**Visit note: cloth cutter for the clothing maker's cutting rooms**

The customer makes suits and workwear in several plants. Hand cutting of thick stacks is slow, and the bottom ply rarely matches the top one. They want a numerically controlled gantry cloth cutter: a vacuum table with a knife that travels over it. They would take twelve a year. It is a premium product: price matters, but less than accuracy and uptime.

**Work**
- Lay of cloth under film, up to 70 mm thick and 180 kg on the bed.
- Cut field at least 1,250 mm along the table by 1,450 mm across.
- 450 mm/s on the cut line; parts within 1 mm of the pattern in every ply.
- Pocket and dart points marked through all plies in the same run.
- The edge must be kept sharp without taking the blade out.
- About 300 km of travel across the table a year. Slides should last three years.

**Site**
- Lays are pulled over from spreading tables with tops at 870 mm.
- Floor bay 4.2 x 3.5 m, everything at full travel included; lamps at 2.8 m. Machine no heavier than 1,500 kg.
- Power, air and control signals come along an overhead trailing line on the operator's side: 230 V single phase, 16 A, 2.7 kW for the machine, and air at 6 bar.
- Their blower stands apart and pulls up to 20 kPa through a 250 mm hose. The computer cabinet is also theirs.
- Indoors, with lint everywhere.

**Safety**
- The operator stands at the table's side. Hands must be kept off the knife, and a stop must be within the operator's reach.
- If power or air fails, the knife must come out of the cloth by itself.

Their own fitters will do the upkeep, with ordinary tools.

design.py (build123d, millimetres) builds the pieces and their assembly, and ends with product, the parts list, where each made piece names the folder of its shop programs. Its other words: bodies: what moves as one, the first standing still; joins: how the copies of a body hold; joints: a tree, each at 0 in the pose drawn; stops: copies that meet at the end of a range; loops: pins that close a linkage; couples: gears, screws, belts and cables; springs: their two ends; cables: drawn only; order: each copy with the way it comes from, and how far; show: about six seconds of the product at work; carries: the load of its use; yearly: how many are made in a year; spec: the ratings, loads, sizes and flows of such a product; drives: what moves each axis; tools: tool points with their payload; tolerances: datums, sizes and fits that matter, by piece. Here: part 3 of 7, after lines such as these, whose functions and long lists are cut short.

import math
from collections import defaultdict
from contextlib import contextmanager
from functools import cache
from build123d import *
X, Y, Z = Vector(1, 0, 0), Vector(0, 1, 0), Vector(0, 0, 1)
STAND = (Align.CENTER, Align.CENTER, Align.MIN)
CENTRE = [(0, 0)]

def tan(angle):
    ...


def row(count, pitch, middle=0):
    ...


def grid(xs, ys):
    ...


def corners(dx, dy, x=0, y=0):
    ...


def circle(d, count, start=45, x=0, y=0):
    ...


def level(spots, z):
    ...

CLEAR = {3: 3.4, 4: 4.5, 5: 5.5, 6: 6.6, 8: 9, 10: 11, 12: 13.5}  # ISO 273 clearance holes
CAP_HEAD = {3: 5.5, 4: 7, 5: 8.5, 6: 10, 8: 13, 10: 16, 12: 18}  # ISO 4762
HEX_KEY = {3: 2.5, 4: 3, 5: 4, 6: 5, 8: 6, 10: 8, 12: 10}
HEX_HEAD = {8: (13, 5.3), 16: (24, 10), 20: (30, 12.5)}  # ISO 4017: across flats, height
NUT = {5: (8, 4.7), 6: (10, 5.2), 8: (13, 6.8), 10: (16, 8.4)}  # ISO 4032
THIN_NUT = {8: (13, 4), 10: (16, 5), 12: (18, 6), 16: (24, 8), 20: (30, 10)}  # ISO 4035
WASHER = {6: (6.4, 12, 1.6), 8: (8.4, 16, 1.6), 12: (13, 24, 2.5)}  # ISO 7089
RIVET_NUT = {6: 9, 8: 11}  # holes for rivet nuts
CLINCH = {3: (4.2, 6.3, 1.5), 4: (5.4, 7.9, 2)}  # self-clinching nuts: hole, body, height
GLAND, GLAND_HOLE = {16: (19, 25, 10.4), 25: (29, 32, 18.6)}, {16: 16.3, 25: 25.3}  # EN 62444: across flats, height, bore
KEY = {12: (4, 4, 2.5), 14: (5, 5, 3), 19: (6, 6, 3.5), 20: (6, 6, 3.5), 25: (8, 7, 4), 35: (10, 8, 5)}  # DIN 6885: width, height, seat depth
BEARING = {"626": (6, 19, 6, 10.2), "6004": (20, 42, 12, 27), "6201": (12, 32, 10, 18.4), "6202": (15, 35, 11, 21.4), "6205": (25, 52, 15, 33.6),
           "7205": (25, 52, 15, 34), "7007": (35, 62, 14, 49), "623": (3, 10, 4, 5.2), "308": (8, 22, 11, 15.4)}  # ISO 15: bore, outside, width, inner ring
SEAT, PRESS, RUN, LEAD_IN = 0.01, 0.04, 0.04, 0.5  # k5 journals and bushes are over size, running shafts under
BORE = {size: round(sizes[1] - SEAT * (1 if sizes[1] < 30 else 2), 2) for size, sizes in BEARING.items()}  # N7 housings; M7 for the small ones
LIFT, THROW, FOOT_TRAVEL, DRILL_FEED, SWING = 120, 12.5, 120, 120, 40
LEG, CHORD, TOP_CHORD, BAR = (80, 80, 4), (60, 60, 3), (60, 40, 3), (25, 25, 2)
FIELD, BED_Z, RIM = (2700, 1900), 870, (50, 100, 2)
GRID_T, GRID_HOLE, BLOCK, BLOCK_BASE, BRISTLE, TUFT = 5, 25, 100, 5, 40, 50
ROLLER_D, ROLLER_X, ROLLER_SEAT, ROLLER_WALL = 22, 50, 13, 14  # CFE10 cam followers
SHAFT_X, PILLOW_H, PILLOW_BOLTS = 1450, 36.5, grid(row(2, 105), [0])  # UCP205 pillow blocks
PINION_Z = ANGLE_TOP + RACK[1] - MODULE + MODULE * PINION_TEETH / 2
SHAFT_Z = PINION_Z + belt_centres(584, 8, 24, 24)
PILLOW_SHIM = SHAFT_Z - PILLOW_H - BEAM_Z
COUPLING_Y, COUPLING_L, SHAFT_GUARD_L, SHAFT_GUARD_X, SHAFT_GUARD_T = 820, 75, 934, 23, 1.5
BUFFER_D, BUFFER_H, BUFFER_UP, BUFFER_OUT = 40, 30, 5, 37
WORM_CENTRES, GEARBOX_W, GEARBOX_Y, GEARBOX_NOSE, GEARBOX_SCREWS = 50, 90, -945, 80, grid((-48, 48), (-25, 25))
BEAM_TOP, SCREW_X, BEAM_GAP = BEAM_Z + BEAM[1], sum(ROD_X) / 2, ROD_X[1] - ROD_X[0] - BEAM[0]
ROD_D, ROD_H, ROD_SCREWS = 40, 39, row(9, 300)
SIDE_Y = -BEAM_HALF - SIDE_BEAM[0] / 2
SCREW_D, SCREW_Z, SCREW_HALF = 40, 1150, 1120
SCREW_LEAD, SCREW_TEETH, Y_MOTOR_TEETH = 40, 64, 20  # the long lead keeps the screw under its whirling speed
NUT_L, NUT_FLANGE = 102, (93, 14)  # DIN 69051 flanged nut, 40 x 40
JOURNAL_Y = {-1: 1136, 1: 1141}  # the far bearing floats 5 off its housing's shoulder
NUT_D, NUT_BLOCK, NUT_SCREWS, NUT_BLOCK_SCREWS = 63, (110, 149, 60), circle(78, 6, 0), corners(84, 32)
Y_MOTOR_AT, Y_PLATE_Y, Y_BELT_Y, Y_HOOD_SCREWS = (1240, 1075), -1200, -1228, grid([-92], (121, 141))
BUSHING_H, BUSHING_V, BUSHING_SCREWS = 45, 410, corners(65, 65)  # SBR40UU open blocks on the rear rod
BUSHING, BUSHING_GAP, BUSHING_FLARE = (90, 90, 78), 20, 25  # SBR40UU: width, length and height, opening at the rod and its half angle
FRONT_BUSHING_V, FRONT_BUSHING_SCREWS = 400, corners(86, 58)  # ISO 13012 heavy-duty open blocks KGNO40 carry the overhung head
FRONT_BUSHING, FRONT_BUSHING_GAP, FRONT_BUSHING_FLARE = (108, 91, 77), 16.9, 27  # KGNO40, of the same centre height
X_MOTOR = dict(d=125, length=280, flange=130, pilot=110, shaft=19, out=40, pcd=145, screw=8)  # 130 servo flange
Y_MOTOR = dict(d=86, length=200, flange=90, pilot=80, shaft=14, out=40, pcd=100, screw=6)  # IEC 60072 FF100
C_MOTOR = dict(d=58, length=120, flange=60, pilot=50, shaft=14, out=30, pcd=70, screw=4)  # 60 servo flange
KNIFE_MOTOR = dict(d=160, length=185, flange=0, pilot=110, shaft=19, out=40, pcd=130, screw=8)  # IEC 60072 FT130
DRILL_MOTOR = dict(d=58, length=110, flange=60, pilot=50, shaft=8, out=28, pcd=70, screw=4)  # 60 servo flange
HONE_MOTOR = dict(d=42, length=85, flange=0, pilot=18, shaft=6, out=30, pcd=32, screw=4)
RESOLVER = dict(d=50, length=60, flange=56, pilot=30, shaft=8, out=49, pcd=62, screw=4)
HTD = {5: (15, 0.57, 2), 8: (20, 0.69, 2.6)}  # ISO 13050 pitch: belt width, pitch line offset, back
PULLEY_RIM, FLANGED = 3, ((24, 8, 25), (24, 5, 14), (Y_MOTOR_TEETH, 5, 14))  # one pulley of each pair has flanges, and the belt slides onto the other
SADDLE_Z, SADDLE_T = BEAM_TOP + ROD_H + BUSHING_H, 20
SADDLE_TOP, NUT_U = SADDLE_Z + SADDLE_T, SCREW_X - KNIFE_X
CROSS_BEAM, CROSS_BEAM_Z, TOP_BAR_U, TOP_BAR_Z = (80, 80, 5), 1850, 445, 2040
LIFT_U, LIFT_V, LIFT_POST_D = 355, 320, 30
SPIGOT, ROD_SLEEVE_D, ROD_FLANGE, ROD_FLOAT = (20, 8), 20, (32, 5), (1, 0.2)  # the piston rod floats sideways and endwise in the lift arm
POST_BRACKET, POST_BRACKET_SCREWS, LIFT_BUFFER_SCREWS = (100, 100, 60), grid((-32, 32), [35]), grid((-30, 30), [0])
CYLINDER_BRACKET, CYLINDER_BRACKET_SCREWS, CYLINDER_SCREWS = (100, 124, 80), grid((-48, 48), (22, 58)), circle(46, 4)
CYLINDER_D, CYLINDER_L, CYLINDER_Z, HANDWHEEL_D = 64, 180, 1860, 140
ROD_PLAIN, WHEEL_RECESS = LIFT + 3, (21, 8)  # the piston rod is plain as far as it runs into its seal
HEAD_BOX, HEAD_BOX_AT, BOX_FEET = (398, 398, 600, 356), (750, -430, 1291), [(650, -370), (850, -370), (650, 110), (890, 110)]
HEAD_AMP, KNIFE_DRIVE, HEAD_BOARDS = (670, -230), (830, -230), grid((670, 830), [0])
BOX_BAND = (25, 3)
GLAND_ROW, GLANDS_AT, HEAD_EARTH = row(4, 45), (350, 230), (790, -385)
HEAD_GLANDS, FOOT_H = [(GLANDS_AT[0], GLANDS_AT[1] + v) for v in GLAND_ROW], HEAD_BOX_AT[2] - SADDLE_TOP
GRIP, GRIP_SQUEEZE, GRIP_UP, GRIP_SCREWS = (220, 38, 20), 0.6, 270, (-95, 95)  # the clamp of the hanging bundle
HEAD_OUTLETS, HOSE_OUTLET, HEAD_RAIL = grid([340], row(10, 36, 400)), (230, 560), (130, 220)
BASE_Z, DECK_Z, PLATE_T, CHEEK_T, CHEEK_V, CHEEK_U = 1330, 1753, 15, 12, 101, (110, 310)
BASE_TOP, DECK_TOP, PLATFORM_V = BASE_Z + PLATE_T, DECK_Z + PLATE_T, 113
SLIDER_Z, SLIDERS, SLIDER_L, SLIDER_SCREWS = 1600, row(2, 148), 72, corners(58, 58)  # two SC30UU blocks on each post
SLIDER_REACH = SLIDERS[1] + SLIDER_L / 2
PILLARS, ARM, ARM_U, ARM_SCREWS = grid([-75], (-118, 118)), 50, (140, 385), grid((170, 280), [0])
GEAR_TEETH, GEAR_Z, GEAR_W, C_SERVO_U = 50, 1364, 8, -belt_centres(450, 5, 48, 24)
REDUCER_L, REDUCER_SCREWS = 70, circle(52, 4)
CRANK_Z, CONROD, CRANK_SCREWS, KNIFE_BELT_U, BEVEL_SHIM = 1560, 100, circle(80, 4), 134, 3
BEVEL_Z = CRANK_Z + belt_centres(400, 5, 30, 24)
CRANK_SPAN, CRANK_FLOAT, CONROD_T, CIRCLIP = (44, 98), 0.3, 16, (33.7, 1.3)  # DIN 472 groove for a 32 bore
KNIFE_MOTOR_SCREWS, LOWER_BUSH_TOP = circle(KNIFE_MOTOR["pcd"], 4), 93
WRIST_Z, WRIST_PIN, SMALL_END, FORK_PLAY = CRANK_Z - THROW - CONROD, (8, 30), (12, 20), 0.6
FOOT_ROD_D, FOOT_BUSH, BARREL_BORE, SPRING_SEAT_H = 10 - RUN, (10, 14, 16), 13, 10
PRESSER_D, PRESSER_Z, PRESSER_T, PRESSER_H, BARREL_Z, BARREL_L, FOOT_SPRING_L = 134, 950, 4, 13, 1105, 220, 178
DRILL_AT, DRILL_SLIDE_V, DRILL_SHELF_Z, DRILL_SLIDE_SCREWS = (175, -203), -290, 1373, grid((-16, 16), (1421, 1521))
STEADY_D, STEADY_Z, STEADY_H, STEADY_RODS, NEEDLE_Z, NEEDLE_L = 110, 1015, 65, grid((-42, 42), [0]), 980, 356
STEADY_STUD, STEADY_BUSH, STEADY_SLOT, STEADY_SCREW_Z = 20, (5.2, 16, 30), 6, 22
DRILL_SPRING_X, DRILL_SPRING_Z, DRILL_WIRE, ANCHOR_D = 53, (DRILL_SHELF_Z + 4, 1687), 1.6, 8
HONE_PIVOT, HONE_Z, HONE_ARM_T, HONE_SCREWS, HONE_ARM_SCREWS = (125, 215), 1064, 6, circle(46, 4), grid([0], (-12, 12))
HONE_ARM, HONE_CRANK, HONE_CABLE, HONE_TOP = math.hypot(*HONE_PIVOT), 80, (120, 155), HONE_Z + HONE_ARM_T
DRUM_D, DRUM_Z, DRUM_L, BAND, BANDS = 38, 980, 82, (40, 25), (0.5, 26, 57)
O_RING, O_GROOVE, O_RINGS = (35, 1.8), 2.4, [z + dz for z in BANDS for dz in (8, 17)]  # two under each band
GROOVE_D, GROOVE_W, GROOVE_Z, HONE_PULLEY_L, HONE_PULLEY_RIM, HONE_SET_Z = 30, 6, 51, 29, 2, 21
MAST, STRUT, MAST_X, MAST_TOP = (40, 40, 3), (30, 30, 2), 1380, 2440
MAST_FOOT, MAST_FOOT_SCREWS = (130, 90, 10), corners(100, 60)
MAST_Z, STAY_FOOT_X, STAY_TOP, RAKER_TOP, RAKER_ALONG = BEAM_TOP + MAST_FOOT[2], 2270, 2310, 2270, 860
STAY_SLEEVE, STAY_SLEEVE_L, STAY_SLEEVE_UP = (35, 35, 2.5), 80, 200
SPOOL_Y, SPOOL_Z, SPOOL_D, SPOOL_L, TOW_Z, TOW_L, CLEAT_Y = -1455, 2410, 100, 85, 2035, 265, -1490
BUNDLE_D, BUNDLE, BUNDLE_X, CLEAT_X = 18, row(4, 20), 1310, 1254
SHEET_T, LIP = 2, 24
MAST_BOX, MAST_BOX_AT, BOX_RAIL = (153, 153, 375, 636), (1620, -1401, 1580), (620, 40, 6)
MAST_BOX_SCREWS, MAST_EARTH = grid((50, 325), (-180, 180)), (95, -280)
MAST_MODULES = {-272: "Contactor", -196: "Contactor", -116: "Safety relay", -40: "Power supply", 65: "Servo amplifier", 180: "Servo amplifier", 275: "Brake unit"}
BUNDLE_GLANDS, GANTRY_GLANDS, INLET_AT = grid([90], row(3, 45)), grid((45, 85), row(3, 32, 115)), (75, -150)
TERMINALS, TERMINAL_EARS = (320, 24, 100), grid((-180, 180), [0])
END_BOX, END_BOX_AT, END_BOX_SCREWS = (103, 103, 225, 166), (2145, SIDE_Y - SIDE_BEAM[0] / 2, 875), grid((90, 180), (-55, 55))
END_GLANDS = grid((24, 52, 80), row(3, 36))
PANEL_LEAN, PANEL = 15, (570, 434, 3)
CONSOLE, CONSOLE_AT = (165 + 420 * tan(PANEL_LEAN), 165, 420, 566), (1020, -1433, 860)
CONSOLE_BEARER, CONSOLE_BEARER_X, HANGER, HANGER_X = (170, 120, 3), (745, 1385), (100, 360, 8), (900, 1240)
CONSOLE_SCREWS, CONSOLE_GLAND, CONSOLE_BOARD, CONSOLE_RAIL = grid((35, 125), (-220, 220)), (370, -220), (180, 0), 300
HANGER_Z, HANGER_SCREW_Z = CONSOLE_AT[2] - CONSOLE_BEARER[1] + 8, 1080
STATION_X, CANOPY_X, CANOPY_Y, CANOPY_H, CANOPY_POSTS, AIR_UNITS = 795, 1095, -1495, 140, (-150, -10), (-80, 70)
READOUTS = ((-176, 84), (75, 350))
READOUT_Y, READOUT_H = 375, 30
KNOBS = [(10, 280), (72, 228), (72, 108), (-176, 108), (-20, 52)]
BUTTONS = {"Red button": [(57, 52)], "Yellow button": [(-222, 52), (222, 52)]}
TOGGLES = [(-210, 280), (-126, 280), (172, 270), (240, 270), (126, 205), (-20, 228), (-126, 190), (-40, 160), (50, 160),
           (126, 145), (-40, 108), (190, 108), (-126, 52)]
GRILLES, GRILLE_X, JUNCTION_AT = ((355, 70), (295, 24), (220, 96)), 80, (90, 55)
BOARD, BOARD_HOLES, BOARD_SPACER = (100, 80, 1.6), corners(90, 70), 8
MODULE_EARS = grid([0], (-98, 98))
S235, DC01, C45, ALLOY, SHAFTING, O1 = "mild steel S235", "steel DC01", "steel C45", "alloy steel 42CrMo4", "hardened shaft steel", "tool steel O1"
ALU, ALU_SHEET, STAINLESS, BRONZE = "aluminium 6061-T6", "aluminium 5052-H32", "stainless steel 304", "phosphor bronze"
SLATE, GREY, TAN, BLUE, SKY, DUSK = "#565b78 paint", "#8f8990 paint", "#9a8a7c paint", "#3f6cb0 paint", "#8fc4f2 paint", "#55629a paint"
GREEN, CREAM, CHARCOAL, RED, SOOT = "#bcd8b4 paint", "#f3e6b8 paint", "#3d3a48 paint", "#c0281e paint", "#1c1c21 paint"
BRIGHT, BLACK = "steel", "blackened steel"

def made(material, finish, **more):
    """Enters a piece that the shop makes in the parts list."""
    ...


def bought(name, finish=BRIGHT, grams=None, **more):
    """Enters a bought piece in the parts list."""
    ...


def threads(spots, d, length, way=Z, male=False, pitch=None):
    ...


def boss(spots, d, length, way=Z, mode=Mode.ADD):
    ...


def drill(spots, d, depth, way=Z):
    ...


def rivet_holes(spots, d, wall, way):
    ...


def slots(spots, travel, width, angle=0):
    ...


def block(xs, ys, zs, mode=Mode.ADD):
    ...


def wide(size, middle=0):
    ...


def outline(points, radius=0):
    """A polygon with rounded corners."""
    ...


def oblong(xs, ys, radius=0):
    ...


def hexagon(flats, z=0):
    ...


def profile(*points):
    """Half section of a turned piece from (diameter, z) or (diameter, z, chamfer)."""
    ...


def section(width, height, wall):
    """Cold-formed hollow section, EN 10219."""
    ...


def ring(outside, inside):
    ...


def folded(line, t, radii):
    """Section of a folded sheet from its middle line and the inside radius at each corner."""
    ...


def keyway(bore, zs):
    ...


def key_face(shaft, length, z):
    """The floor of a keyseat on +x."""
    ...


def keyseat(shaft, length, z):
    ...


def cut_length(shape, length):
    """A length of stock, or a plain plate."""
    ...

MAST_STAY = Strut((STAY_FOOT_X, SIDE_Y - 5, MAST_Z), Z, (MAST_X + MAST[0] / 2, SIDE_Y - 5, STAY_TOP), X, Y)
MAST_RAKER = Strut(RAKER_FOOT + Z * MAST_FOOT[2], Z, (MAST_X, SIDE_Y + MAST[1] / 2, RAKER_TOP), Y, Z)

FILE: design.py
@made(BRONZE, "bronze")
def make_steady_bush():
    bore, outside, length = STEADY_BUSH
    with BuildPart() as piece:
        revolve(profile((bore, 0), (outside - 0.1, 0), (outside - 0.1, length, LEAD_IN), (bore, length)))
    return piece.part


@made(C45, BLACK, threads=threads([(0, 0, -STEADY_STUD)], 8, STEADY_STUD, male=True))
def make_steady_rod():
    length = SADDLE_Z - STEADY_Z - STEADY_H
    with BuildPart() as piece:
        revolve(profile((0, -STEADY_STUD), (8, -STEADY_STUD, 1), (8, -3), (6.2, -3), (6.2, 0), (14, 0), (14, length), (0, length)))
        drill([(0, 0, length)], 6, 15, -Z)
    return piece.part


CHUCK_SCREWS = ((5, -8), (DRILL_MOTOR["shaft"], 26))


@made(C45, BLACK)
def make_drill_chuck():
    """One set screw holds it on the motor, the other holds the needle."""
    with BuildPart() as piece:
        revolve(profile((5, -18), (26, -18, 4), (26, 35, 1), (8, 35), (8, 16), (5, 15.5)))
        drill([(0, 0, z) for _, z in CHUCK_SCREWS], 4, 13, -X)
    return piece.part


@made(SHAFTING, BLACK)
def make_drill_needle():
    with BuildPart() as piece:
        revolve(profile((0, 0), (1, 0), (5, 6), (5, NEEDLE_L, LEAD_IN), (0, NEEDLE_L)))
    return piece.part


HONE_POST_L = SADDLE_Z - HONE_TOP - 11


@made(C45, BLACK)
def make_sharpener_post():
    with BuildPart() as piece:
        revolve(profile((16, 0, LEAD_IN), (58, 0, 1), (58, 12), (30, 12), (30, HONE_POST_L, 1), (16, HONE_POST_L, LEAD_IN)))
        drill(HONE_SCREWS, 5, 12)
    return piece.part


HONE_SHAFT_L = SADDLE_TOP + 30 - HONE_TOP


@made(C45, BLACK)
def make_sharpener_hub():
    with BuildPart() as piece:
        extrude(ring(35, 12), 10)
        drill(HONE_ARM_SCREWS, 5, 10)
        drill([(0, 0, 5)], 5, 18, -X)
    return piece.part


@made(C45, BRIGHT)
def make_sharpener_shaft():
    with BuildPart() as piece:
        revolve(profile((0, 0), (12 - RUN, 0, LEAD_IN), (12 - RUN, HONE_SHAFT_L, LEAD_IN), (0, HONE_SHAFT_L)))
        drill(CENTRE, 5, 12)
        drill([(0, 0, HONE_SHAFT_L)], 5, 10, -Z)
        keyseat(12, 12, HONE_SHAFT_L - 21)
    return piece.part


@made(S235, BLACK)
def make_sharpener_arm():
    """Cranked to pass the presser foot's rods with either bevel turned to the drum."""
    end = [(-12, HONE_CRANK - 26), (-12, -12), (12, -12), (24, HONE_CRANK + 24), (-24, HONE_CRANK + 24)]
    with BuildPart() as piece:
        extrude(outline([(-20, 20), (-20, -20), (20, -20), *[(HONE_ARM + x, y) for x, y in end]], 8), HONE_ARM_T)
        drill(CENTRE + HONE_ARM_SCREWS, CLEAR[5], HONE_ARM_T)
        drill([(HONE_ARM, 0)], 6, HONE_ARM_T)
        with Locations((HONE_ARM, HONE_CRANK)):
            drill(CENTRE, HONE_MOTOR["pilot"] + 0.3, HONE_ARM_T)
            drill(circle(HONE_MOTOR["pcd"], 4), CLEAR[4], HONE_ARM_T)
    return piece.part


@made(ALU, "aluminium")
def make_sharpener_drum():
    """With the knife stroking, its bands hone the edge from the point to 100 up. They are pushed on dry, over O-rings."""
    bore, deep, top = BORE["626"], BEARING["626"][2], GROOVE_Z + GROOVE_W
    with BuildPart() as piece:
        revolve(profile((bore, 0, LEAD_IN), (DRUM_D, 0, LEAD_IN), (DRUM_D, GROOVE_Z), (GROOVE_D, GROOVE_Z), (GROOVE_D, top), (DRUM_D, top),
                        (DRUM_D, DRUM_L, LEAD_IN), (bore, DRUM_L, LEAD_IN), (bore, DRUM_L - deep), (15, DRUM_L - deep), (15, deep), (bore, deep)))
        for z in O_RINGS:
            extrude(Pos(0, 0, z) * ring(DRUM_D, O_RING[0]), O_GROOVE / 2, both=True, mode=Mode.SUBTRACT)
    return piece.part


@made(S235, BRIGHT)
def make_drum_spacer():
    return cut_length(ring(10, 7), DRUM_L - 2 * BEARING["626"][2])  # between the inner rings


@made(ALU, "aluminium")
def make_sharpener_pulley():
    shaft, rim, top, d = HONE_MOTOR["shaft"], HONE_PULLEY_RIM, HONE_PULLEY_RIM + GROOVE_W, GROOVE_D + 4
    with BuildPart() as piece:
        revolve(profile((shaft, 0), (d, 0), (d, rim), (GROOVE_D, rim), (GROOVE_D, top), (d, top), (d, HONE_PULLEY_L, 1), (shaft, HONE_PULLEY_L, LEAD_IN)))
        drill([(0, 0, HONE_SET_Z)], 4, d / 2, -X)
    return piece.part


# ======== Mast
@made(S235, BLUE)
def make_mast():
    return cut_length(section(*MAST), MAST_TOP - MAST_Z)


@made(S235, BLUE)
def make_mast_foot():
    with BuildPart() as piece:
        extrude(oblong(wide(MAST_FOOT[0]), wide(MAST_FOOT[1]), 6), MAST_FOOT[2])
        drill(MAST_FOOT_SCREWS, CLEAR[8], MAST_FOOT[2])
    return piece.part


@made(S235, BLUE)
def make_mast_stay():
    return MAST_STAY.of(section(*STRUT))


@made(S235, BLUE)
def make_stay_sleeve():
    return cut_length(section(*STAY_SLEEVE), STAY_SLEEVE_L)


@made(S235, BLUE)
def make_mast_raker():
    return MAST_RAKER.of(ring(STRUT[0], STRUT[0] - 2 * STRUT[2]))


@made(S235, BLUE)
def make_mast_head():
    return cut_length(outline([(-100, -90), (60, -90), (60, -65), (45, -65), (45, 8), (85, 8), (85, 25), (-100, 25)], 5), 8)


@made(S235, GREY)
def make_cable_spool():
    return cut_length(ring(SPOOL_D, SPOOL_D - 6), SPOOL_L)


@made(S235, GREY)
def make_spool_flange():
    return cut_length(ring(SPOOL_D + 26, SPOOL_D - 10), 3)


@made(S235, CHARCOAL)
def make_tow_arm():
    with BuildPart() as piece:
        extrude(oblong(wide(BAR[0]), wide(BAR[1])), TOW_L)
        drill([(0, -BAR[1] / 2, z) for z in row(2, 24, SIDE_Y - MAST[1] / 2 - CLEAT_Y)], CLEAR[6], BAR[1], Y)
    return piece.part


@made(ALU, CREAM)
def make_cable_cleat():
    with BuildPart() as piece:
        extrude(oblong((-180, 20), wide(64), 8), 20)
        with BuildSketch():
            with Locations((CLEAT_X - MAST_X, 0)):
                SlotCenterToCenter(BUNDLE[-1] - BUNDLE[0], BUNDLE_D + 4)
        extrude(amount=20, mode=Mode.SUBTRACT)
        drill(grid([0], row(2, 24)), 6, 20)
    return piece.part


@made(S235, BLUE)
def make_box_rail():
    with BuildPart() as piece:
        extrude(oblong(wide(BOX_RAIL[0]), wide(BOX_RAIL[1]), 3), BOX_RAIL[2])
        drill([(along, 0) for _, along in MAST_BOX_SCREWS[:2]], 6, BOX_RAIL[2])
    return piece.part


# ======== Boxes and console: the back lies on x = 0, the floor on y = 0, and the length runs along z
def case_line(case):
    """Middle line of the folded body: lip, floor, back, roof, lip."""
    below, above, height, _ = case
    slope, half = Vector(above - below, height).normalized(), SHEET_T / 2
    low, high = [Vector(below - half / slope.Y, 0) + slope * (y / slope.Y) for y in (half, height - half)]
    return [(p.X, p.Y) for p in (low + slope * LIP, low, Vector(half, half), Vector(half, height - half), high, high - slope * LIP)]


def lid_plane(case):
    below, above, height, _ = case
    return Plane((below, 0, 0), -Z, Vector(height, below - above).normalized())

def lid_screws(case):
    below, above, height, length = case
    count = 3 if length > 400 else 2
    return grid(row(count, (length - 46) / (count - 1)), (15, round(math.hypot(height, below - above)) - 15))


def case_body(case):
    extrude(folded(case_line(case), SHEET_T, [SHEET_T] * 4), case[3] / 2, both=True)
    lid = lid_plane(case)
    drill([lid.from_local_coords(spot) for spot in lid_screws(case)], CLINCH[4][0], SHEET_T, -lid.z_dir)


def case_end(case):
    below, above, height, _ = case
    extrude(outline([(0, 0), (below, 0), (above, height), (0, height)], 2 * SHEET_T), SHEET_T)


def case_lid(case, earth=None):
    with BuildPart() as piece:
        extrude(oblong(wide(case[3] + 4 * SHEET_T), (-SHEET_T, case[2] + SHEET_T), 4), SHEET_T)
        drill(lid_screws(case), CLEAR[4] + 0.3, SHEET_T)
        if earth:
            drill([(-earth[1], earth[0])], 5, SHEET_T)
    return piece.part


def in_back(spots, d):
    drill([(0, up, along) for up, along in spots], d, SHEET_T, X)


def in_floor(spots, d, y=0):
    drill([(out, y, along) for out, along in spots], d, SHEET_T, Y)


def under_head_box(spots):
    return [(v - HEAD_BOX_AT[1], HEAD_BOX_AT[0] - u) for u, v in spots]


@made(DC01, DUSK)
def make_head_box():
    with BuildPart() as piece:
        case_body(HEAD_BOX)
        in_back(under_head_box(BOX_FEET), CLEAR[8])
        in_back(under_head_box([(u + x, v + y) for u, v in (HEAD_AMP, KNIFE_DRIVE) for x, y in MODULE_EARS]), CLINCH[4][0])
        in_back(under_head_box([(u + x, v + y) for u, v in HEAD_BOARDS for x, y in BOARD_HOLES]), CLINCH[3][0])
        in_back(under_head_box([HEAD_EARTH]), 5)
    return piece.part


@made(DC01, DUSK)
def make_head_box_end():
    with BuildPart() as piece:
        case_end(HEAD_BOX)
        drill(HEAD_GLANDS, GLAND_HOLE[25], SHEET_T)
        drill([(GRIP_UP, GLANDS_AT[1] + v) for v in GRIP_SCREWS], CLEAR[8], SHEET_T)
    return piece.part


@made(ALU, DUSK)
def make_bundle_clamp():
    """Two of them squeeze the hanging bundle, so that its pull stays off the glands."""
    length, depth, height = GRIP
    with BuildPart() as piece:
        extrude(oblong(wide(length), (0, depth), 3), height)
        drill(grid(GLAND_ROW, [-GRIP_SQUEEZE / 2]), BUNDLE_D, height)
        drill([(x, 0, height / 2) for x in GRIP_SCREWS], CLEAR[8], depth, Y)
    return piece.part


@made(DC01, DUSK)
def make_head_box_front():
    with BuildPart() as piece:
        case_end(HEAD_BOX)
        drill(HEAD_OUTLETS, GLAND_HOLE[16], SHEET_T)
        drill([HOSE_OUTLET], GLAND_HOLE[25], SHEET_T)
        drill([(HEAD_RAIL[0], HEAD_RAIL[1] + x) for x, _ in TERMINAL_EARS], CLEAR[6], SHEET_T)
    return piece.part


@made(DC01, DUSK)
def make_head_box_lid():
    return case_lid(HEAD_BOX, *under_head_box([HEAD_EARTH]))


@made(S235, DUSK)
def make_head_box_band():
    return cut_length(oblong(wide(HEAD_BOX[3] + 2 * SHEET_T), wide(BOX_BAND[0])), BOX_BAND[1])


@made(ALU, BLUE)
def make_box_foot():
    return cut_length(ring(30, 10), FOOT_H)


@made(DC01, SKY)
def make_mast_box():
    with BuildPart() as piece:
        case_body(MAST_BOX)
        in_back(MAST_BOX_SCREWS, CLEAR[6])
        in_back([(MAST_BOX[2] / 2 + y, along) for along in MAST_MODULES for _, y in MODULE_EARS], CLINCH[4][0])
        in_floor(BUNDLE_GLANDS, GLAND_HOLE[25])
        in_floor(GANTRY_GLANDS, GLAND_HOLE[16])
        in_floor([MAST_EARTH], 5)
        in_floor([INLET_AT], 30, MAST_BOX[2] - SHEET_T)
        in_floor(corners(32, 32, *INLET_AT), CLINCH[3][0], MAST_BOX[2] - SHEET_T)
    return piece.part


@made(DC01, SKY)
def make_mast_box_end():
    with BuildPart() as piece:
        case_end(MAST_BOX)
    return piece.part


@made(DC01, SKY)
def make_mast_box_lid():
    return case_lid(MAST_BOX, MAST_EARTH)


@made(DC01, BLUE)
def make_terminal_box():
    with BuildPart() as piece:
        case_body(END_BOX)
        in_back(END_BOX_SCREWS, CLEAR[6])
        in_floor(END_GLANDS, GLAND_HOLE[16])
    return piece.part


@made(DC01, BLUE)
def make_terminal_box_end():
    with BuildPart() as piece:
        case_end(END_BOX)
    return piece.part


@made(DC01, BLUE)
def make_terminal_box_lid():
    return case_lid(END_BOX)


@made(S235, BLUE)
def make_console_hanger():
    with BuildPart() as piece:
        extrude(oblong(wide(HANGER[0]), (0, HANGER[1]), 5), HANGER[2])
        drill([(0, HANGER_SCREW_Z - HANGER_Z)], 6, HANGER[2])
    return piece.part


@made(S235, BLUE)
def make_console_bearer():
    with BuildPart() as piece:
        extrude(section(*CONSOLE_BEARER), CONSOLE_BEARER_X[1] - CONSOLE_BEARER_X[0])
        rivet_holes([(CONSOLE_BEARER[0] / 2 - out, CONSOLE_BEARER[1] / 2, CONSOLE_AT[0] - along - CONSOLE_BEARER_X[0]) for out, along in CONSOLE_SCREWS], 6, CONSOLE_BEARER[2], -Y)
    return piece.part


@made(S235, BLUE)
def make_bearer_cap():
    return cut_length(oblong(wide(CONSOLE_BEARER[0] - 2), wide(CONSOLE_BEARER[1] - 2), 5), 3)


@made(DC01, GREEN)
def make_console():
    out, roof = CONSOLE_AT[1] - CANOPY_Y, CONSOLE[2] - SHEET_T
    with BuildPart() as piece:
        case_body(CONSOLE)
        in_floor(CONSOLE_SCREWS, CLEAR[6])
        in_back([(HANGER_SCREW_Z - CONSOLE_AT[2], CONSOLE_AT[0] - x) for x in HANGER_X], CLEAR[6] + 0.9)
        in_back([CONSOLE_GLAND], GLAND_HOLE[16])
        in_back([(CONSOLE_RAIL, x) for x, _ in TERMINAL_EARS], CLEAR[6])
        in_back([(CONSOLE_BOARD[0] + y, x) for x, y in BOARD_HOLES], CLINCH[3][0])
        in_floor([(out, CONSOLE_AT[0] - CANOPY_X - x) for x in CANOPY_POSTS], CLEAR[6], roof)
        in_floor(grid([out], row(2, 70, CONSOLE_AT[0] - STATION_X)), CLEAR[6], roof)
        in_floor([(out, CONSOLE_AT[0] - STATION_X)], 14, roof)
    return piece.part


@made(DC01, GREEN)
def make_console_end():
    with BuildPart() as piece:
        case_end(CONSOLE)
    return piece.part


GRILLE_SCREWS = grid([GRILLE_X], (158, 402))


@made(DC01, GREEN)
def make_console_vent_end():
    with BuildPart() as piece:
        case_end(CONSOLE)
        for y, height in GRILLES:
            extrude(oblong(wide(120, GRILLE_X), wide(height, y), 3), SHEET_T, mode=Mode.SUBTRACT)
        drill(GRILLE_SCREWS, CLEAR[4], SHEET_T)
        drill(grid(row(2, 120, JUNCTION_AT[0]), [JUNCTION_AT[1]]), CLEAR[6], SHEET_T)
        drill([JUNCTION_AT], 14, SHEET_T)
    return piece.part


@made(DC01, CHARCOAL)
def make_console_grille():
    with BuildPart() as piece:
        with BuildSketch():
            add(oblong(wide(132, GRILLE_X), (150, 410), 3))
            with Locations(*[(GRILLE_X, z) for y, height in GRILLES for z in row(height // 12, 12, y)]):
                SlotOverall(104, 4, mode=Mode.SUBTRACT)
        extrude(amount=SHEET_T)
        drill(GRILLE_SCREWS, CLINCH[4][0], SHEET_T)
    return piece.part


@made(ALU_SHEET, CREAM)
def make_panel():
    with BuildPart() as piece:
        extrude(oblong(wide(PANEL[0]), (0, PANEL[1]), 4), PANEL[2])
        for x, length in READOUTS:
            extrude(oblong(wide(length - 24, x), wide(READOUT_H - 4, READOUT_Y), 1), PANEL[2], mode=Mode.SUBTRACT)
            drill(grid(row(2, length - 10, x), [READOUT_Y]), 3, PANEL[2])
        drill(lid_screws(CONSOLE), CLEAR[4] + 0.3, PANEL[2])
        drill(KNOBS, 10.3, PANEL[2])
        drill(sum(BUTTONS.values(), []), 16.3, PANEL[2])
        drill(TOGGLES, 12.3, PANEL[2])
    return piece.part


@made(ALU, GREEN)
def make_canopy_post():
    with BuildPart() as piece:
        Box(25, 25, CANOPY_H, align=STAND)
        drill(CENTRE, 6, 16)
        drill([(0, 0, CANOPY_H)], 6, 16, -Z)
    return piece.part


@made(ALU, "#f4e39a paint")
def make_canopy():
    with BuildPart() as piece:
        extrude(oblong(wide(380), wide(50), 12), 20)
        drill(grid(CANOPY_POSTS + AIR_UNITS, [0]), CLEAR[6], 20)
    return piece.part


# ======== Bought pieces
@cache
def cap_screw(d, length):
    with BuildPart() as piece:
        revolve(profile((0, -length), (d, -length), (d, 0), (CAP_HEAD[d], 0), (CAP_HEAD[d], d), (0, d)))
        extrude(hexagon(HEX_KEY[d], 0.45 * d), d, mode=Mode.SUBTRACT)
    return piece.part


@cache
def sunk_screw(d, length):
    with BuildPart() as piece:
        revolve(profile((0, -length), (d, -length), (d, -0.62 * d), (2.24 * d, 0), (0, 0)))
        extrude(hexagon(0.6 * d, -0.44 * d), d, mode=Mode.SUBTRACT)
    return piece.part


@cache
def button_screw(d, length):
    with BuildPart() as piece:
        revolve(profile((0, -length), (d, -length), (d, 0), (1.75 * d, 0), (1.75 * d, 0.15 * d), (0.8 * d, 0.55 * d), (0, 0.55 * d)))
        extrude(hexagon(0.6 * d, 0.2 * d), d, mode=Mode.SUBTRACT)
    return piece.part


@cache
def washer(d):
    bore, outside, t = WASHER[d]
    return cut_length(ring(outside, bore), t)


@cache
def dowel_pin(d, length):
    with BuildPart() as piece:
        revolve(profile((0, 0), (d, 0, d / 10), (d, length, d / 10), (0, length)))
    return piece.part


@cache
def set_screw(d, length):
    with BuildPart() as piece:
        boss(CENTRE, d, length, -Z)
        extrude(hexagon(d / 2, -0.39 * d), d, mode=Mode.SUBTRACT)
    return piece.part


@cache
def hex_bolt(d, length):
    with BuildPart() as piece:
        extrude(hexagon(HEX_HEAD[d][0]), HEX_HEAD[d][1])
        boss(CENTRE, d, length, -Z)
    return piece.part


@cache
def hexagon_nut(d, flats, height):
    with BuildPart() as piece:
        extrude(hexagon(flats), height)
        drill(CENTRE, d, height)
    return piece.part


def nut(d):
    return hexagon_nut(d, *NUT[d])


def thin_nut(d):
    return hexagon_nut(d, *THIN_NUT[d])


def gland_nut(d):
    return hexagon_nut(d, GLAND[d][0] + 3, 5)


@cache
def gland(d):
    flats, height, bore = GLAND[d]
    with BuildPart() as piece:
        extrude(hexagon(flats), 3.5)
        revolve(profile((0, -8), (d, -8), (d, 5.5), (flats + 2.2, 5.5), (flats + 2.2, height, 3), (0, height)))
        Hole(bore / 2)
    return piece.part


@cache
def rivet_nut(d, grip):
    """As set: the head lies flush at z = 0, and the shank bulges behind the wall."""
    body, end = RIVET_NUT[d], -grip - d - 3
    with BuildPart() as piece:
        revolve(profile((d + 0.4, 0), (body + 2 * LEAD_IN, 0), (body, -LEAD_IN), (body, -grip), (body + 3, -grip), (body + 3, -grip - 2),
                        (body, -grip - 2), (body, end), (d, end), (d, -grip - 2), (d + 0.4, -grip - 2)))
    return piece.part


@cache
def clinch_nut(d):
    hole, body, height = CLINCH[d]
    with BuildPart() as piece:
        revolve(profile((d, -0.9), (hole, -0.9), (hole, 0), (body, 0), (body, height), (d, height)))
    return piece.part


LOCKNUT = {20: ("KMK4", 32, 9, 1), 25: ("KMK5", 38, 9, 1.5), 35: ("KMK7", 52, 9, 1.5)}  # outside, height, pitch


@cache
def locknut(d):
    _, outside, height, _ = LOCKNUT[d]
    with BuildPart() as piece:
        extrude(ring(outside, d), height)
        with PolarLocations(outside / 2, 4):
            Box(4, 5, height, align=STAND, mode=Mode.SUBTRACT)
    return piece.part


@cache
def key(shaft, length):
    return cut_length(key_face(shaft, length, 0), KEY[shaft][1])


@cache
def inner_ring(size):
    bore, _, width, land = BEARING[size]
    return cut_length(ring(land, bore), width)


@cache
def outer_ring(size):
    _, outside, width, land = BEARING[size]
    return cut_length(ring(outside, land + 0.05), width)


def pulley_d(teeth, pitch):
    return teeth * pitch / math.pi - 2 * HTD[pitch][1]


@cache
def pulley(teeth, pitch, bore):
    flanged = (teeth, pitch, bore) in FLANGED
    d, half = pulley_d(teeth, pitch), HTD[pitch][0] / 2 + (1 if flanged else PULLEY_RIM)
    with BuildPart() as piece:
        with BuildSketch():
            Circle(d / 2)
            with PolarLocations(d / 2, teeth):
                Rectangle(0.8 * pitch, 0.55 * pitch, mode=Mode.SUBTRACT)
        extrude(amount=half, both=True)
        for side in (-1, 1) if flanged else ():
            boss([(0, 0, side * half)], d + 7, PULLEY_RIM - 1, Z * side)
        Hole(bore / 2 + SEAT)
        keyway(bore, wide(60))
        drill(CENTRE, 5, d, -X)
    return piece.part


def belt(pitch, first, second, centres):
    # Its back; the teeth are left off
    width, _, back = HTD[pitch]
    return loop(width, back, pulley_d(first, pitch) / 2, pulley_d(second, pitch) / 2, centres)


def loop(width, back, a, b, centres):
    """Round a pulley of radius a at the origin and one of radius b on +x."""
    lean = (a - b) / centres
    out = math.sqrt(1 - lean ** 2)
    with BuildPart() as piece:
        for more, mode in ((back, Mode.ADD), (0, Mode.SUBTRACT)):
            p, q = a + more, b + more
            with BuildSketch():
                with BuildLine():
                    near = ThreePointArc((p * lean, p * out), (-p, 0), (p * lean, -p * out))
                    far = ThreePointArc((centres + q * lean, -q * out), (centres + q, 0), (centres + q * lean, q * out))
                    Line(near @ 1, far @ 0)
                    Line(far @ 1, near @ 0)
                make_face()
            extrude(amount=width / 2, both=True, mode=mode)
    return piece.part


def shims(length, width, slot, t):
    """The slot opens toward -x."""
    with BuildPart() as piece:
        Box(length, width, t, align=STAND)
        extrude(slots([(-length / 2, 0)], length, slot), t, mode=Mode.SUBTRACT)
    return piece.part


@bought("pack of slotted machine shims 50 x 50, slot 13, leaves of 0.1 to 1", "stainless steel")
def make_pillow_shims():
    """They raise the cross shaft until the X belt is taut."""
    return shims(50, 50, 13, PILLOW_SHIM)


@bought("pack of slotted machine shims 35 x 30, slot 9, leaves of 0.1 to 1", "stainless steel")
def make_bevel_shims():
    """With its screws slack the bevel gearbox drops for the belt to go on; leaves are taken out until it is taut."""
    return shims(35, 30, 9, BEVEL_SHIM)


Y_BELT_RUN = Vector(Y_MOTOR_AT[0] - SCREW_X, 0, Y_MOTOR_AT[1] - SCREW_Z)


@bought("high-torque toothed belt HTD 584-8M-20", "black rubber", 65, material="rubber")
def make_x_belt():
    return belt(8, 24, 24, SHAFT_Z - PINION_Z)


@bought("toothed belt HTD 535-5M-15", "black rubber", 32, material="rubber")
def make_y_belt():
    return belt(5, SCREW_TEETH, Y_MOTOR_TEETH, Y_BELT_RUN.length)


@bought("toothed belt HTD 450-5M-15", "black rubber", 27, material="rubber")
def make_c_belt():
    return belt(5, 48, 24, -C_SERVO_U)


@bought("toothed belt HTD 400-5M-15", "black rubber", 24, material="rubber")
def make_knife_belt():
    return belt(5, 24, 30, BEVEL_Z - CRANK_Z)


@bought("endless elastic flat belt 245 x 5 x 1", "black rubber", 2, material="rubber")
def make_sharpener_belt():
    return loop(GROOVE_W - 1, 1, GROOVE_D / 2, GROOVE_D / 2, HONE_CRANK)


def stator(d, length, flange, pilot, shaft, pcd, screw, out, pod=0, spots=None):
    """Mounting face on z = 0, shaft toward -z. The pod at the rear holds tachogenerator and resolver."""
    with BuildPart() as piece:
        Cylinder(d / 2, length, align=STAND)
        fillet(piece.edges().sort_by(Axis.Z)[-1], d / 16)
        boss(CENTRE, pilot, 2.5, -Z)
        if flange:
            extrude(oblong(wide(flange), wide(flange), 4), 8)
            drill(circle(pcd, 4), CLEAR[screw], 8)
        else:
            drill(spots or circle(pcd, 4), screw, 2.5 * screw)
        if pod:
            boss([(0, 0, length)], 0.55 * d, pod)
        drill([(0, 0, 10)], 0.55 * d + 1, length - 20)
        drill([(0, 0, -3)], shaft + 0.05, length - 1)
    return piece.part


def rotor(d, length, shaft, out, **_):
    with BuildPart() as piece:
        boss([(0, 0, -out)], shaft, out + length - 5)
        boss([(0, 0, 10.05)], 0.55 * d, length - 20.1)
        if shaft in KEY:
            extrude(key_face(shaft, 16, 11 - out), KEY[shaft][1])
    return piece.part


X_SERVO = "DC servo motor 180 V 1000 W 3000 rpm 3.2 N m with tachogenerator and resolver"
Y_SERVO = "DC servo motor 180 V 500 W 3000 rpm 1.6 N m with tachogenerator and resolver"
C_SERVO = "DC servo motor 180 V 150 W 3000 rpm 0.48 N m with tachogenerator"
KNIFE_DC, DRILL_DC, HONE_DC = "DC motor 180 V 750 W 2800 rpm", "DC motor 24 V 100 W 2000 rpm", "DC motor 24 V 40 W 6000 rpm"


@bought(X_SERVO, BLUE, 11000)
def make_x_stator():
    return stator(**X_MOTOR, pod=55)


@bought(X_SERVO, BRIGHT, 5000)
def make_x_rotor():
    return rotor(**X_MOTOR)


@bought(Y_SERVO, BLUE, 4800)
def make_y_stator():
    return stator(**Y_MOTOR, pod=45)


@bought(Y_SERVO, BRIGHT, 2000)
def make_y_rotor():
    return rotor(**Y_MOTOR)


@bought(C_SERVO, "#6b5650 paint", 1400)
def make_c_stator():
    return stator(**C_MOTOR, pod=30)


@bought(C_SERVO, BRIGHT, 600)
def make_c_rotor():
    return rotor(**C_MOTOR)


@bought(KNIFE_DC, "#6a86c8 paint", 6500, threads=threads(KNIFE_MOTOR_SCREWS, 8, 20))
def make_knife_stator():
    return stator(**KNIFE_MOTOR, spots=KNIFE_MOTOR_SCREWS)


@bought(KNIFE_DC, BRIGHT, 3000)
def make_knife_rotor():
    return rotor(**KNIFE_MOTOR)


@bought(DRILL_DC, GREY, 1000)
def make_drill_stator():
    return stator(**DRILL_MOTOR)


@bought(DRILL_DC, BRIGHT, 400)
def make_drill_rotor():
    return rotor(**DRILL_MOTOR)


@bought(HONE_DC, "black paint", 340, threads=threads(circle(HONE_MOTOR["pcd"], 4), 4, 10))
def make_sharpener_stator():
    return stator(**HONE_MOTOR)


@bought(HONE_DC, BRIGHT, 150)
def make_sharpener_rotor():
    return rotor(**HONE_MOTOR)


@bought("brushless resolver size 20", "aluminium", 250)
def make_resolver_stator():
    return stator(**RESOLVER)


@bought("brushless resolver size 20", BRIGHT, 90)
def make_resolver_rotor():
    return rotor(**RESOLVER)


WORM_BOX = "worm gearbox size 50, 15:1, hollow shaft 25"
WORM_FLANGE = [(GEARBOX_NOSE, WORM_CENTRES + y, z) for y, z in circle(X_MOTOR["pcd"], 4)]


@bought(WORM_BOX, BLUE, 2200, threads=threads(WORM_FLANGE, 8, 14, -X))
def make_worm_case():
    with BuildPart() as piece:
        extrude(oblong(wide(120), (-55, 84), 8), GEARBOX_W / 2, both=True)
        boss([(55, WORM_CENTRES, 0)], 66, 15, X)
        block((GEARBOX_NOSE - 14, GEARBOX_NOSE), wide(X_MOTOR["flange"], WORM_CENTRES), wide(X_MOTOR["flange"]))
        drill([(0, 0, -GEARBOX_W / 2)], 40.05, GEARBOX_W)
        drill([(0, 0, -12.05)], 72, 24.1)
        drill([(GEARBOX_NOSE, WORM_CENTRES, 0)], 30.05, 130, -X)
        drill([(GEARBOX_NOSE - 20, WORM_CENTRES, 0)], 41, 10.1, -X)
        drill([(GEARBOX_NOSE, WORM_CENTRES, 0)], X_MOTOR["pilot"] + 0.05, 3, -X)
        drill(WORM_FLANGE, 8, 14, -X)
        drill(level(GEARBOX_SCREWS, -GEARBOX_W / 2), CLEAR[8], GEARBOX_W)
    return piece.part


@bought(WORM_BOX, "bronze", 900)
def make_worm_wheel():
    with BuildPart() as piece:
        Cylinder(20, GEARBOX_W)
        Cylinder(34.5, 24)
        Hole(12.5 + SEAT)
        keyway(25, wide(GEARBOX_W))
    return piece.part


def input_socket(shaft, depth):
    drill(CENTRE, shaft + 2 * SEAT, depth, -Z)
    keyway(shaft, (-depth, 0))


@bought(WORM_BOX, BRIGHT, 500)
def make_worm():
    with BuildPart() as piece:
        boss([(0, 0, -4)], 30, 125, -Z)
        boss([(0, 0, -20.05)], 40, 10, -Z)
        input_socket(X_MOTOR["shaft"], X_MOTOR["out"] + 1)
    return piece.part


PLANETARY = "planetary gearbox size 60, 10:1"


@bought(PLANETARY, "aluminium", 600, threads=threads(REDUCER_SCREWS, 5, 12) + threads(level(circle(C_MOTOR["pcd"], 4), REDUCER_L), 4, 12, -Z))
def make_reducer_case():
    with BuildPart() as piece:
        Cylinder(30, REDUCER_L, align=STAND)
        boss(CENTRE, 40, 3, -Z)
        extrude(Pos(0, 0, REDUCER_L - 12) * oblong(wide(62), wide(62), 4), 12)
        revolve(profile((0, -3), (14.05, -3), (14.05, 14), (41, 14), (41, 24.1), (22.05, 24.1), (22.05, 36), (31, 36), (31, 42.1), (22.05, 42.1),
                        (22.05, REDUCER_L - 3), (50.05, REDUCER_L - 3), (50.05, REDUCER_L), (0, REDUCER_L)), mode=Mode.SUBTRACT)
        drill(REDUCER_SCREWS, 5, 12)
        drill(level(circle(C_MOTOR["pcd"], 4), REDUCER_L), 4, 12, -Z)
    return piece.part


@bought(PLANETARY, BRIGHT, 165)
def make_reducer_output():
    with BuildPart() as piece:
        revolve(profile((0, -41), (14, -41), (14, 14.05), (40, 14.05), (40, 24.05), (0, 24.05)))
        extrude(key_face(14, 16, -30), KEY[14][1])
    return piece.part


@bought(PLANETARY, BRIGHT, 100)
def make_reducer_input():
    with BuildPart() as piece:
        boss([(0, 0, -4)], 22, REDUCER_L - 28.3, -Z)
        boss([(0, 0, 36.05 - REDUCER_L)], 30, 6)
        input_socket(C_MOTOR["shaft"], C_MOTOR["out"] + 1)
    return piece.part


BEVEL_BOX, BEVEL_DROP = "bevel gearbox 1:1, hollow input 19, output shaft 14", DECK_Z - BEVEL_SHIM - BEVEL_Z


@bought(BEVEL_BOX, "aluminium", 1500)
def make_bevel_case():
    with BuildPart() as piece:
        boss(CENTRE, 160, 10, -Z)
        block(wide(76), wide(76), (-BEVEL_DROP - 38, 0))
        boss([(0, 0, -BEVEL_DROP)], 44, 105, X)
        drill(CENTRE, 30.05, 45, -Z)
        drill([(0, 0, -28)], 41, 8.1, -Z)
        drill([(-15, 0, -BEVEL_DROP)], 44, 45.05, X)
        drill([(0, 0, -BEVEL_DROP)], 14.05, 105, X)
        drill([(80, 0, -BEVEL_DROP)], 25, 8.1, X)
        drill(KNIFE_MOTOR_SCREWS, CLEAR[8], 10, -Z)
    return piece.part


@bought(BEVEL_BOX, BRIGHT, 200)
def make_bevel_input():
    with BuildPart() as piece:
        boss(CENTRE, 30, 36, -Z)
        boss([(0, 0, -28.05)], 40, 8, -Z)
        input_socket(KNIFE_MOTOR["shaft"], KNIFE_MOTOR["out"] - PLATE_T + 1)
    return piece.part


@bought(BEVEL_BOX, BRIGHT, 300)
def make_bevel_output():
    with BuildPart() as piece:
        boss([(0, 0, 15)], 42.4, 15)
        boss([(0, 0, 30)], 14, 116)
        boss([(0, 0, 80.05)], 24, 8)
        extrude(key_face(14, 16, KNIFE_BELT_U), KEY[14][1])
    return piece.part


@bought("pillow block bearing UCP205", BLUE, 620)
def make_pillow_block():
    with BuildPart() as piece:
        Cylinder(34, 26)
        block(wide(140), (-PILLOW_H, 15 - PILLOW_H), wide(38))
        Hole(34.05 / 2)
        Cylinder(21, 15.1, mode=Mode.SUBTRACT)
        drill([(x, -PILLOW_H, 0) for x, _ in PILLOW_BOLTS], 13, 15, Y)
    return piece.part


@bought("pillow block bearing UCP205", BRIGHT, 180, threads=threads([(-12.5, 0, 18)], 5, 4.5, -X))
def make_pillow_insert():
    with BuildPart() as piece:
        boss([(0, 0, -13)], 34, 36)
        Cylinder(20, 15)
        Hole(12.5 + SEAT)
        drill([(0, 0, 18)], 5, 20, -X)
    return piece.part


COUPLING_SCREWS = [(17.5, 6, z) for z in row(4, 18)]


@bought("rigid clamp coupling 25 x 45 x 75", BLACK, 620, threads=threads([(x, -1, z) for x, _, z in COUPLING_SCREWS], 6, 12, -Y))
def make_coupling():
    """Slackened to set the beam square to the rails."""
    with BuildPart() as piece:
        extrude(ring(45, 25), COUPLING_L / 2, both=True)
        block((0, 25), wide(2), wide(COUPLING_L), Mode.SUBTRACT)
        drill(COUPLING_SCREWS, 10.5, 20, Y)
        drill(COUPLING_SCREWS, CLEAR[6], 6, -Y)
        drill(COUPLING_SCREWS, 6, 30, -Y)
    return piece.part


FOLLOWER = "eccentric cam follower CFE10, roller 22 x 12"


@bought(FOLLOWER, BRIGHT, 28, threads=threads([(0, 0, -11)], 10, 12, -Z, True, 1.25))
def make_roller_stud():
    """Turned in its seat until the roller meets the rail."""
    with BuildPart() as piece:
        boss(CENTRE, ROLLER_SEAT - RUN, 10, -Z)
        revolve(profile((0, -23), (10, -23), (10, 0), (16, 0), (16, 1.5), (12, 1.5), (12, 11.5), (16, 11.5), (16, 13), (0, 13)))
        extrude(hexagon(5, 9), 4, mode=Mode.SUBTRACT)
    return piece.part


@bought(FOLLOWER, BRIGHT, 20)
def make_roller():
    with BuildPart() as piece:
        revolve(profile((16.4, 0.6), (ROLLER_D, 0.6), (ROLLER_D, 12.6), (16.4, 12.6), (16.4, 11.45), (12.05, 11.45), (12.05, 1.55), (16.4, 1.55)))
    return piece.part


BALL_SCREW, LOCK_Y = f"ball screw {SCREW_D} x {SCREW_LEAD} with flanged nut, wipers and machined ends", {-1: JOURNAL_Y[-1] + 44, 1: JOURNAL_Y[1] + 29}


@bought(BALL_SCREW, BRIGHT, 20000, threads=[t for side, y in LOCK_Y.items() for t in threads([(0, 0, side * (y - 3))], 25, 13, Z * side, True, 1.5)])
def make_ball_screw():
    with BuildPart() as piece:
        Cylinder(SCREW_D / 2, 2 * SCREW_HALF)
        for side, y in LOCK_Y.items():
            boss(CENTRE, 32, JOURNAL_Y[side], Z * side)
            boss(CENTRE, 25, y + 10, Z * side)
        boss(CENTRE, 20, 12 - Y_BELT_Y, -Z)
        keyseat(20, 18, Y_BELT_Y)
    return piece.part


@bought(BALL_SCREW, BRIGHT, 1900)
def make_ball_nut():
    (flange, t), bore = NUT_FLANGE, SCREW_D + 0.05
    with BuildPart() as piece:
        revolve(profile((bore, t - NUT_L), (NUT_D - RUN, t - NUT_L, 1), (NUT_D - RUN, 0), (flange, 0), (flange, t), (bore, t)))
        drill(NUT_SCREWS, CLEAR[8], t)
    return piece.part


def open_block(size, gap, flare, spots, screw, deep):
    width, length, height = size
    low, lip = BUSHING_H - height, -math.sqrt(ROD_D ** 2 - gap ** 2) / 2
    inner, outer = (gap / 2 + (lip - z) * tan(flare) for z in (0, low))
    with BuildPart() as piece:
        block(wide(width), wide(length), (low, BUSHING_H))
        drill([(0, -length / 2, 0)], ROD_D + RUN, length, Y)
        extrude(Plane.XZ * outline([(-outer, low), (outer, low), (inner, 0), (-inner, 0)]), length / 2, both=True, mode=Mode.SUBTRACT)
        drill(level(spots, BUSHING_H), screw, deep, -Z)
    return piece.part


@bought("open linear ball bearing block SBR40UU with wipers", GREEN, 1400, threads=threads(level(BUSHING_SCREWS, BUSHING_H), 10, 20, -Z))
def make_ball_bushing():
    return open_block(BUSHING, BUSHING_GAP, BUSHING_FLARE, BUSHING_SCREWS, 10, 20)


@bought("heavy-duty self-aligning open linear ball bearing block KGNO40 to ISO 13012, with wipers", GREEN, 1400,
        threads=threads(level(FRONT_BUSHING_SCREWS, BUSHING_H), 12, 26, -Z))
def make_front_bushing():
    return open_block(FRONT_BUSHING, FRONT_BUSHING_GAP, FRONT_BUSHING_FLARE, FRONT_BUSHING_SCREWS, 12, 26)


@bought("linear ball bearing block SC30UU", "aluminium", 735, threads=threads(SLIDER_SCREWS, 8, 20))
def make_lift_bushing():
    with BuildPart() as piece:
        Box(78, SLIDER_L, 59.5, align=STAND)
        drill([(0, -SLIDER_L / 2, 30)], LIFT_POST_D + RUN, SLIDER_L, Y)
        drill(SLIDER_SCREWS, 8, 20)
    return piece.part


LIFT_SPRING_L, LIFT_BUFFER_H = SLIDER_Z - SLIDER_REACH - SADDLE_TOP, CROSS_BEAM_Z - SLIDER_Z - SLIDER_REACH


@made("spring steel", BLACK)
def make_lift_spring():
    """Wire 4.25, shot-peened, 21.5 coils, free length 456: without air the pair holds the 550 N platform up with 660 N."""
    return cut_length(ring(50, 41.5), LIFT_SPRING_L)


@made("spring steel", BLACK)
def make_foot_spring():
    """Wire 1, 42 coils, free length 217."""
    return cut_length(ring(12, 10), FOOT_SPRING_L)


LIFT_BUFFER = "hollow rubber buffer 110 x 140 on a steel base"


@bought(LIFT_BUFFER, CREAM, 700, threads=threads(LIFT_BUFFER_SCREWS, 6, 16, -Z))
def make_buffer_base():
    with BuildPart() as piece:
        extrude(ring(110, 34), -22)
        drill(LIFT_BUFFER_SCREWS, 6, 16, -Z)
    return piece.part


@bought(LIFT_BUFFER, "#5a3c30 rubber", 700, material="rubber")
def make_lift_buffer():
    with BuildPart() as piece:
        revolve(profile((40, -22), (110, -22), (110, -LIFT_BUFFER_H, 8), (40, -LIFT_BUFFER_H)))
    return piece.part


@bought("rubber buffer 40 x 30 with M8 stud", "black rubber", 70, threads=threads(CENTRE, 8, 20, -Z, True))
def make_buffer():
    with BuildPart() as piece:
        revolve(profile((0, -20), (8, -20), (8, 0), (BUFFER_D, 0), (BUFFER_D, BUFFER_H, 2), (0, BUFFER_H)))
    return piece.part


AIR_CYLINDER = "cushioned air cylinder 50 x 125, through rod, two reed switches"
PISTON_DOWN = CYLINDER_Z - DECK_TOP - ARM - ROD_FLOAT[1] - ROD_FLANGE[1]


@bought(AIR_CYLINDER, "chrome", 1100, threads=threads(CYLINDER_SCREWS, 6, 14))
def make_lift_cylinder():
    with BuildPart() as piece:
        revolve(profile((20.05, 0), (CYLINDER_D, 0, 1), (CYLINDER_D, CYLINDER_L, 2), (20.05, CYLINDER_L), (20.05, CYLINDER_L - 18), (50.05, CYLINDER_L - 18), (50.05, 18), (20.05, 18)))
        block(wide(20), (28, 42), (80, CYLINDER_L - 5))  # ports and switches
        drill(CYLINDER_SCREWS, 6, 14)
    return piece.part

@bought(AIR_CYLINDER, "chrome", 1100, threads=threads([(0, 0, -PISTON_DOWN)], 12, 26) + threads([(0, 0, CYLINDER_L + ROD_PLAIN)], 20, LIFT + 42 - ROD_PLAIN, Z, True, 1.5))
def make_lift_piston():
    with BuildPart() as piece:
        boss([(0, 0, -PISTON_DOWN)], 20, PISTON_DOWN + CYLINDER_L + LIFT + 42)
        boss([(0, 0, CYLINDER_L - 39)], 50, 19)
        drill([(0, 0, -PISTON_DOWN)], 12, 26)
    return piece.part


AIR_SLIDE, SLIDE_SCREWS = "guided air cylinder 20 x 120, two reed switches", [(x, -18, z - DRILL_SHELF_Z - 8) for x, z in DRILL_SLIDE_SCREWS]


@bought(AIR_SLIDE, "aluminium", 1000, threads=threads(SLIDE_SCREWS, 5, 14, Y))
def make_drill_cylinder():
    with BuildPart() as piece:
        block(wide(84), wide(36), (14, 184))
        drill(grid((-29, 29), [0]), 12.05, 184)
        drill(CENTRE, 10.05, 40)
        drill([(0, 0, 34)], 20.05, DRILL_FEED + 12)
        drill(SLIDE_SCREWS, 5, 14, Y)
    return piece.part


@bought(AIR_SLIDE, BRIGHT, 550, threads=threads(grid((-15, 15), [0]), 5, 10))
def make_drill_piston():
    with BuildPart() as piece:
        Box(80, 30, 10, align=STAND)
        boss(grid((-29, 29), [0]), 12, 184)
        boss(CENTRE, 10, 160)
        boss([(0, 0, 34 + DRILL_FEED)], 20, 12)
        drill(grid((-15, 15), [0]), 5, 10)
    return piece.part


@bought("spring anchor 8 x 30 with a hole for the hook, M5 stud", BLACK, 12, threads=threads(CENTRE, 5, 10, -Z, True))
def make_spring_anchor():
    with BuildPart() as piece:
        revolve(profile((0, -10), (5, -10), (5, 0), (ANCHOR_D, 0), (ANCHOR_D, 30, LEAD_IN), (0, 30)))
        drill([(-ANCHOR_D / 2, 0, 18)], 3, ANCHOR_D, X)
    return piece.part


ROTARY = "rotary air actuator 1 N m with adjustable stops, two reed switches, hollow shaft 12"


@bought(ROTARY, "aluminium", 260)
def make_swing_actuator():
    with BuildPart() as piece:
        extrude(oblong(wide(56), wide(56), 4), 29)
        drill(CENTRE, 20.05, 29)
        drill([(0, 0, 6)], 33, 17.1)
        drill(HONE_SCREWS, CLEAR[5], 29)
    return piece.part


@bought(ROTARY, BRIGHT, 90)
def make_swing_vane():
    with BuildPart() as piece:
        boss([(0, 0, 1)], 20, 29)
        boss([(0, 0, 6.05)], 32, 17)
        drill(CENTRE, 12, 30)
        keyway(12, (0, 30))
    return piece.part


@bought("large washer ISO 7093 M5", BRIGHT, 2)
def make_shaft_washer():
    return cut_length(ring(15, 5.3), 1.2)


@bought("abrasive band 38 x 25, grit 150", "dark grey plastic", 4)
def make_abrasive_band():
    return cut_length(ring(BAND[0], DRUM_D + 0.1), BAND[1])


@bought("ORING 35x1.8", "black rubber")
def make_drum_ring():
    with BuildPart() as piece:
        Torus(sum(O_RING) / 2, O_RING[1] / 2)
    return piece.part


@bought("steel spacer 6.2 x 10 x 2", BRIGHT, 1)
def make_drum_washer():
    return cut_length(ring(10, 6.2), HONE_Z - DRUM_Z - DRUM_L)


@bought("sealed drawn cup needle bearing HK0812 2RS", BRIGHT, 4)
def make_needle_bearing():
    return cut_length(ring(SMALL_END[0], WRIST_PIN[0] + RUN), 12)


@bought("circlip DIN 472 32 x 1.2", BLACK, 2, material="spring steel", flexible=True)
def make_circlip():
    with BuildPart() as piece:
        extrude(ring(CIRCLIP[0], 27.5), 1.2)
        block(wide(8), (0, 20), (0, 1.2), Mode.SUBTRACT)
    return piece.part


@bought("hardened dowel pin ISO 8734 8 x 30", BRIGHT, 12)
def make_wrist_pin():
    return dowel_pin(*WRIST_PIN)


@bought("thrust screw M12 x 20 with a bronze pad", BLACK, 12, threads=threads([(0, 0, 3.5)], 12, 16.5, Z, True))
def make_rod_gib():
    """Set 0.02 off the knife rod's flat."""
    with BuildPart() as piece:
        revolve(profile((0, 0), (8, 0), (8, 3.5), (12, 3.5), (12, 20), (0, 20)))
        extrude(hexagon(6, 15), 5, mode=Mode.SUBTRACT)
    return piece.part


@bought("sintered bronze bush 12 x 16 x 25", "bronze", 15, material="sintered bronze")
def make_rod_bush():
    return cut_length(ring(16 + PRESS, 12), 25)


@bought("sintered bronze bush 10 x 14 x 16", "bronze", 8, material="sintered bronze")
def make_foot_bush():
    return cut_length(ring(FOOT_BUSH[1] + PRESS, FOOT_BUSH[0]), FOOT_BUSH[2])


@bought("nylon bristle blocks 100 x 100 x 45, row of 19", "#17171b plastic", 3200, material="nylon bristles")
def make_bristle_row():
    pegs = grid([0], row(FIELD[1] // BLOCK, BLOCK))
    with BuildPart() as piece:
        Box(BLOCK - 0.5, FIELD[1] - 1, BLOCK_BASE, align=STAND)
        with BuildSketch(Plane.XY.offset(BLOCK_BASE)):
            with GridLocations(TUFT, TUFT, BLOCK // TUFT, FIELD[1] // TUFT):
                Rectangle(TUFT - 3, TUFT - 3)
        extrude(amount=BRISTLE)
        boss(pegs[::6], GRID_HOLE - 0.5, GRID_T, -Z)
        drill(level(pegs, -GRID_T), 18, GRID_T + BLOCK_BASE)
    return piece.part


@bought("proximity switch M12 x 50, 4 mm range, 24 V, normally closed", "brass", 30, threads=threads(CENTRE, 12, 50, Z, True, 1))
def make_limit_switch():
    with BuildPart() as piece:
        revolve(profile((0, 0), (12, 0), (12, 50), (9, 50), (9, 58), (0, 58)))
    return piece.part


GUARD_SWITCH_L = 70


@bought("inductive safety switch M12 x 70, 4 mm range, 24 V, two outputs, normally open", "brass", 40, threads=threads(CENTRE, 12, 60, Z, True, 1))
def make_guard_switch():
    """Conducts only while the guard's hook stands before it."""
    with BuildPart() as piece:
        revolve(profile((0, 0), (12, 0), (12, 60), (9, 60), (9, GUARD_SWITCH_L), (0, GUARD_SWITCH_L)))
    return piece.part


def module(width, height):
    """A boxed electrical unit on a base with two ears, with cooling ribs and a terminal strip."""
    with BuildPart() as piece:
        Box(width, 212, 3, align=STAND)
        block(wide(width), (-65, 85), (3, height))
        block(wide(width - 10), (-85, -65), (3, 30))
        with Locations(*[(x, 10, height) for x in row(width // 16, 14)]):
            Box(7, 150, 20, mode=Mode.SUBTRACT)
        drill(MODULE_EARS, CLEAR[4], 3)
    return piece.part


@bought("DC servo amplifier, 230 V in, 180 V 8 A out, 16 A peak, with brake resistor", "aluminium", 1600)
def make_servo_amplifier():
    return module(100, 110)


@bought("DC motor drive, 230 V in, 180 V 6 A out, with brake resistor", "aluminium", 1200)
def make_knife_drive():
    return module(110, 90)


@bought("power supply 230 V to 24 V 20 A, each output fused", "aluminium", 1300)
def make_power_supply():
    return module(90, 60)


@bought("main contactor 230 V 25 A with 24 V coil, mirror contact and 16 A fuse", "grey plastic", 700)
def make_contactor():
    return module(70, 90)
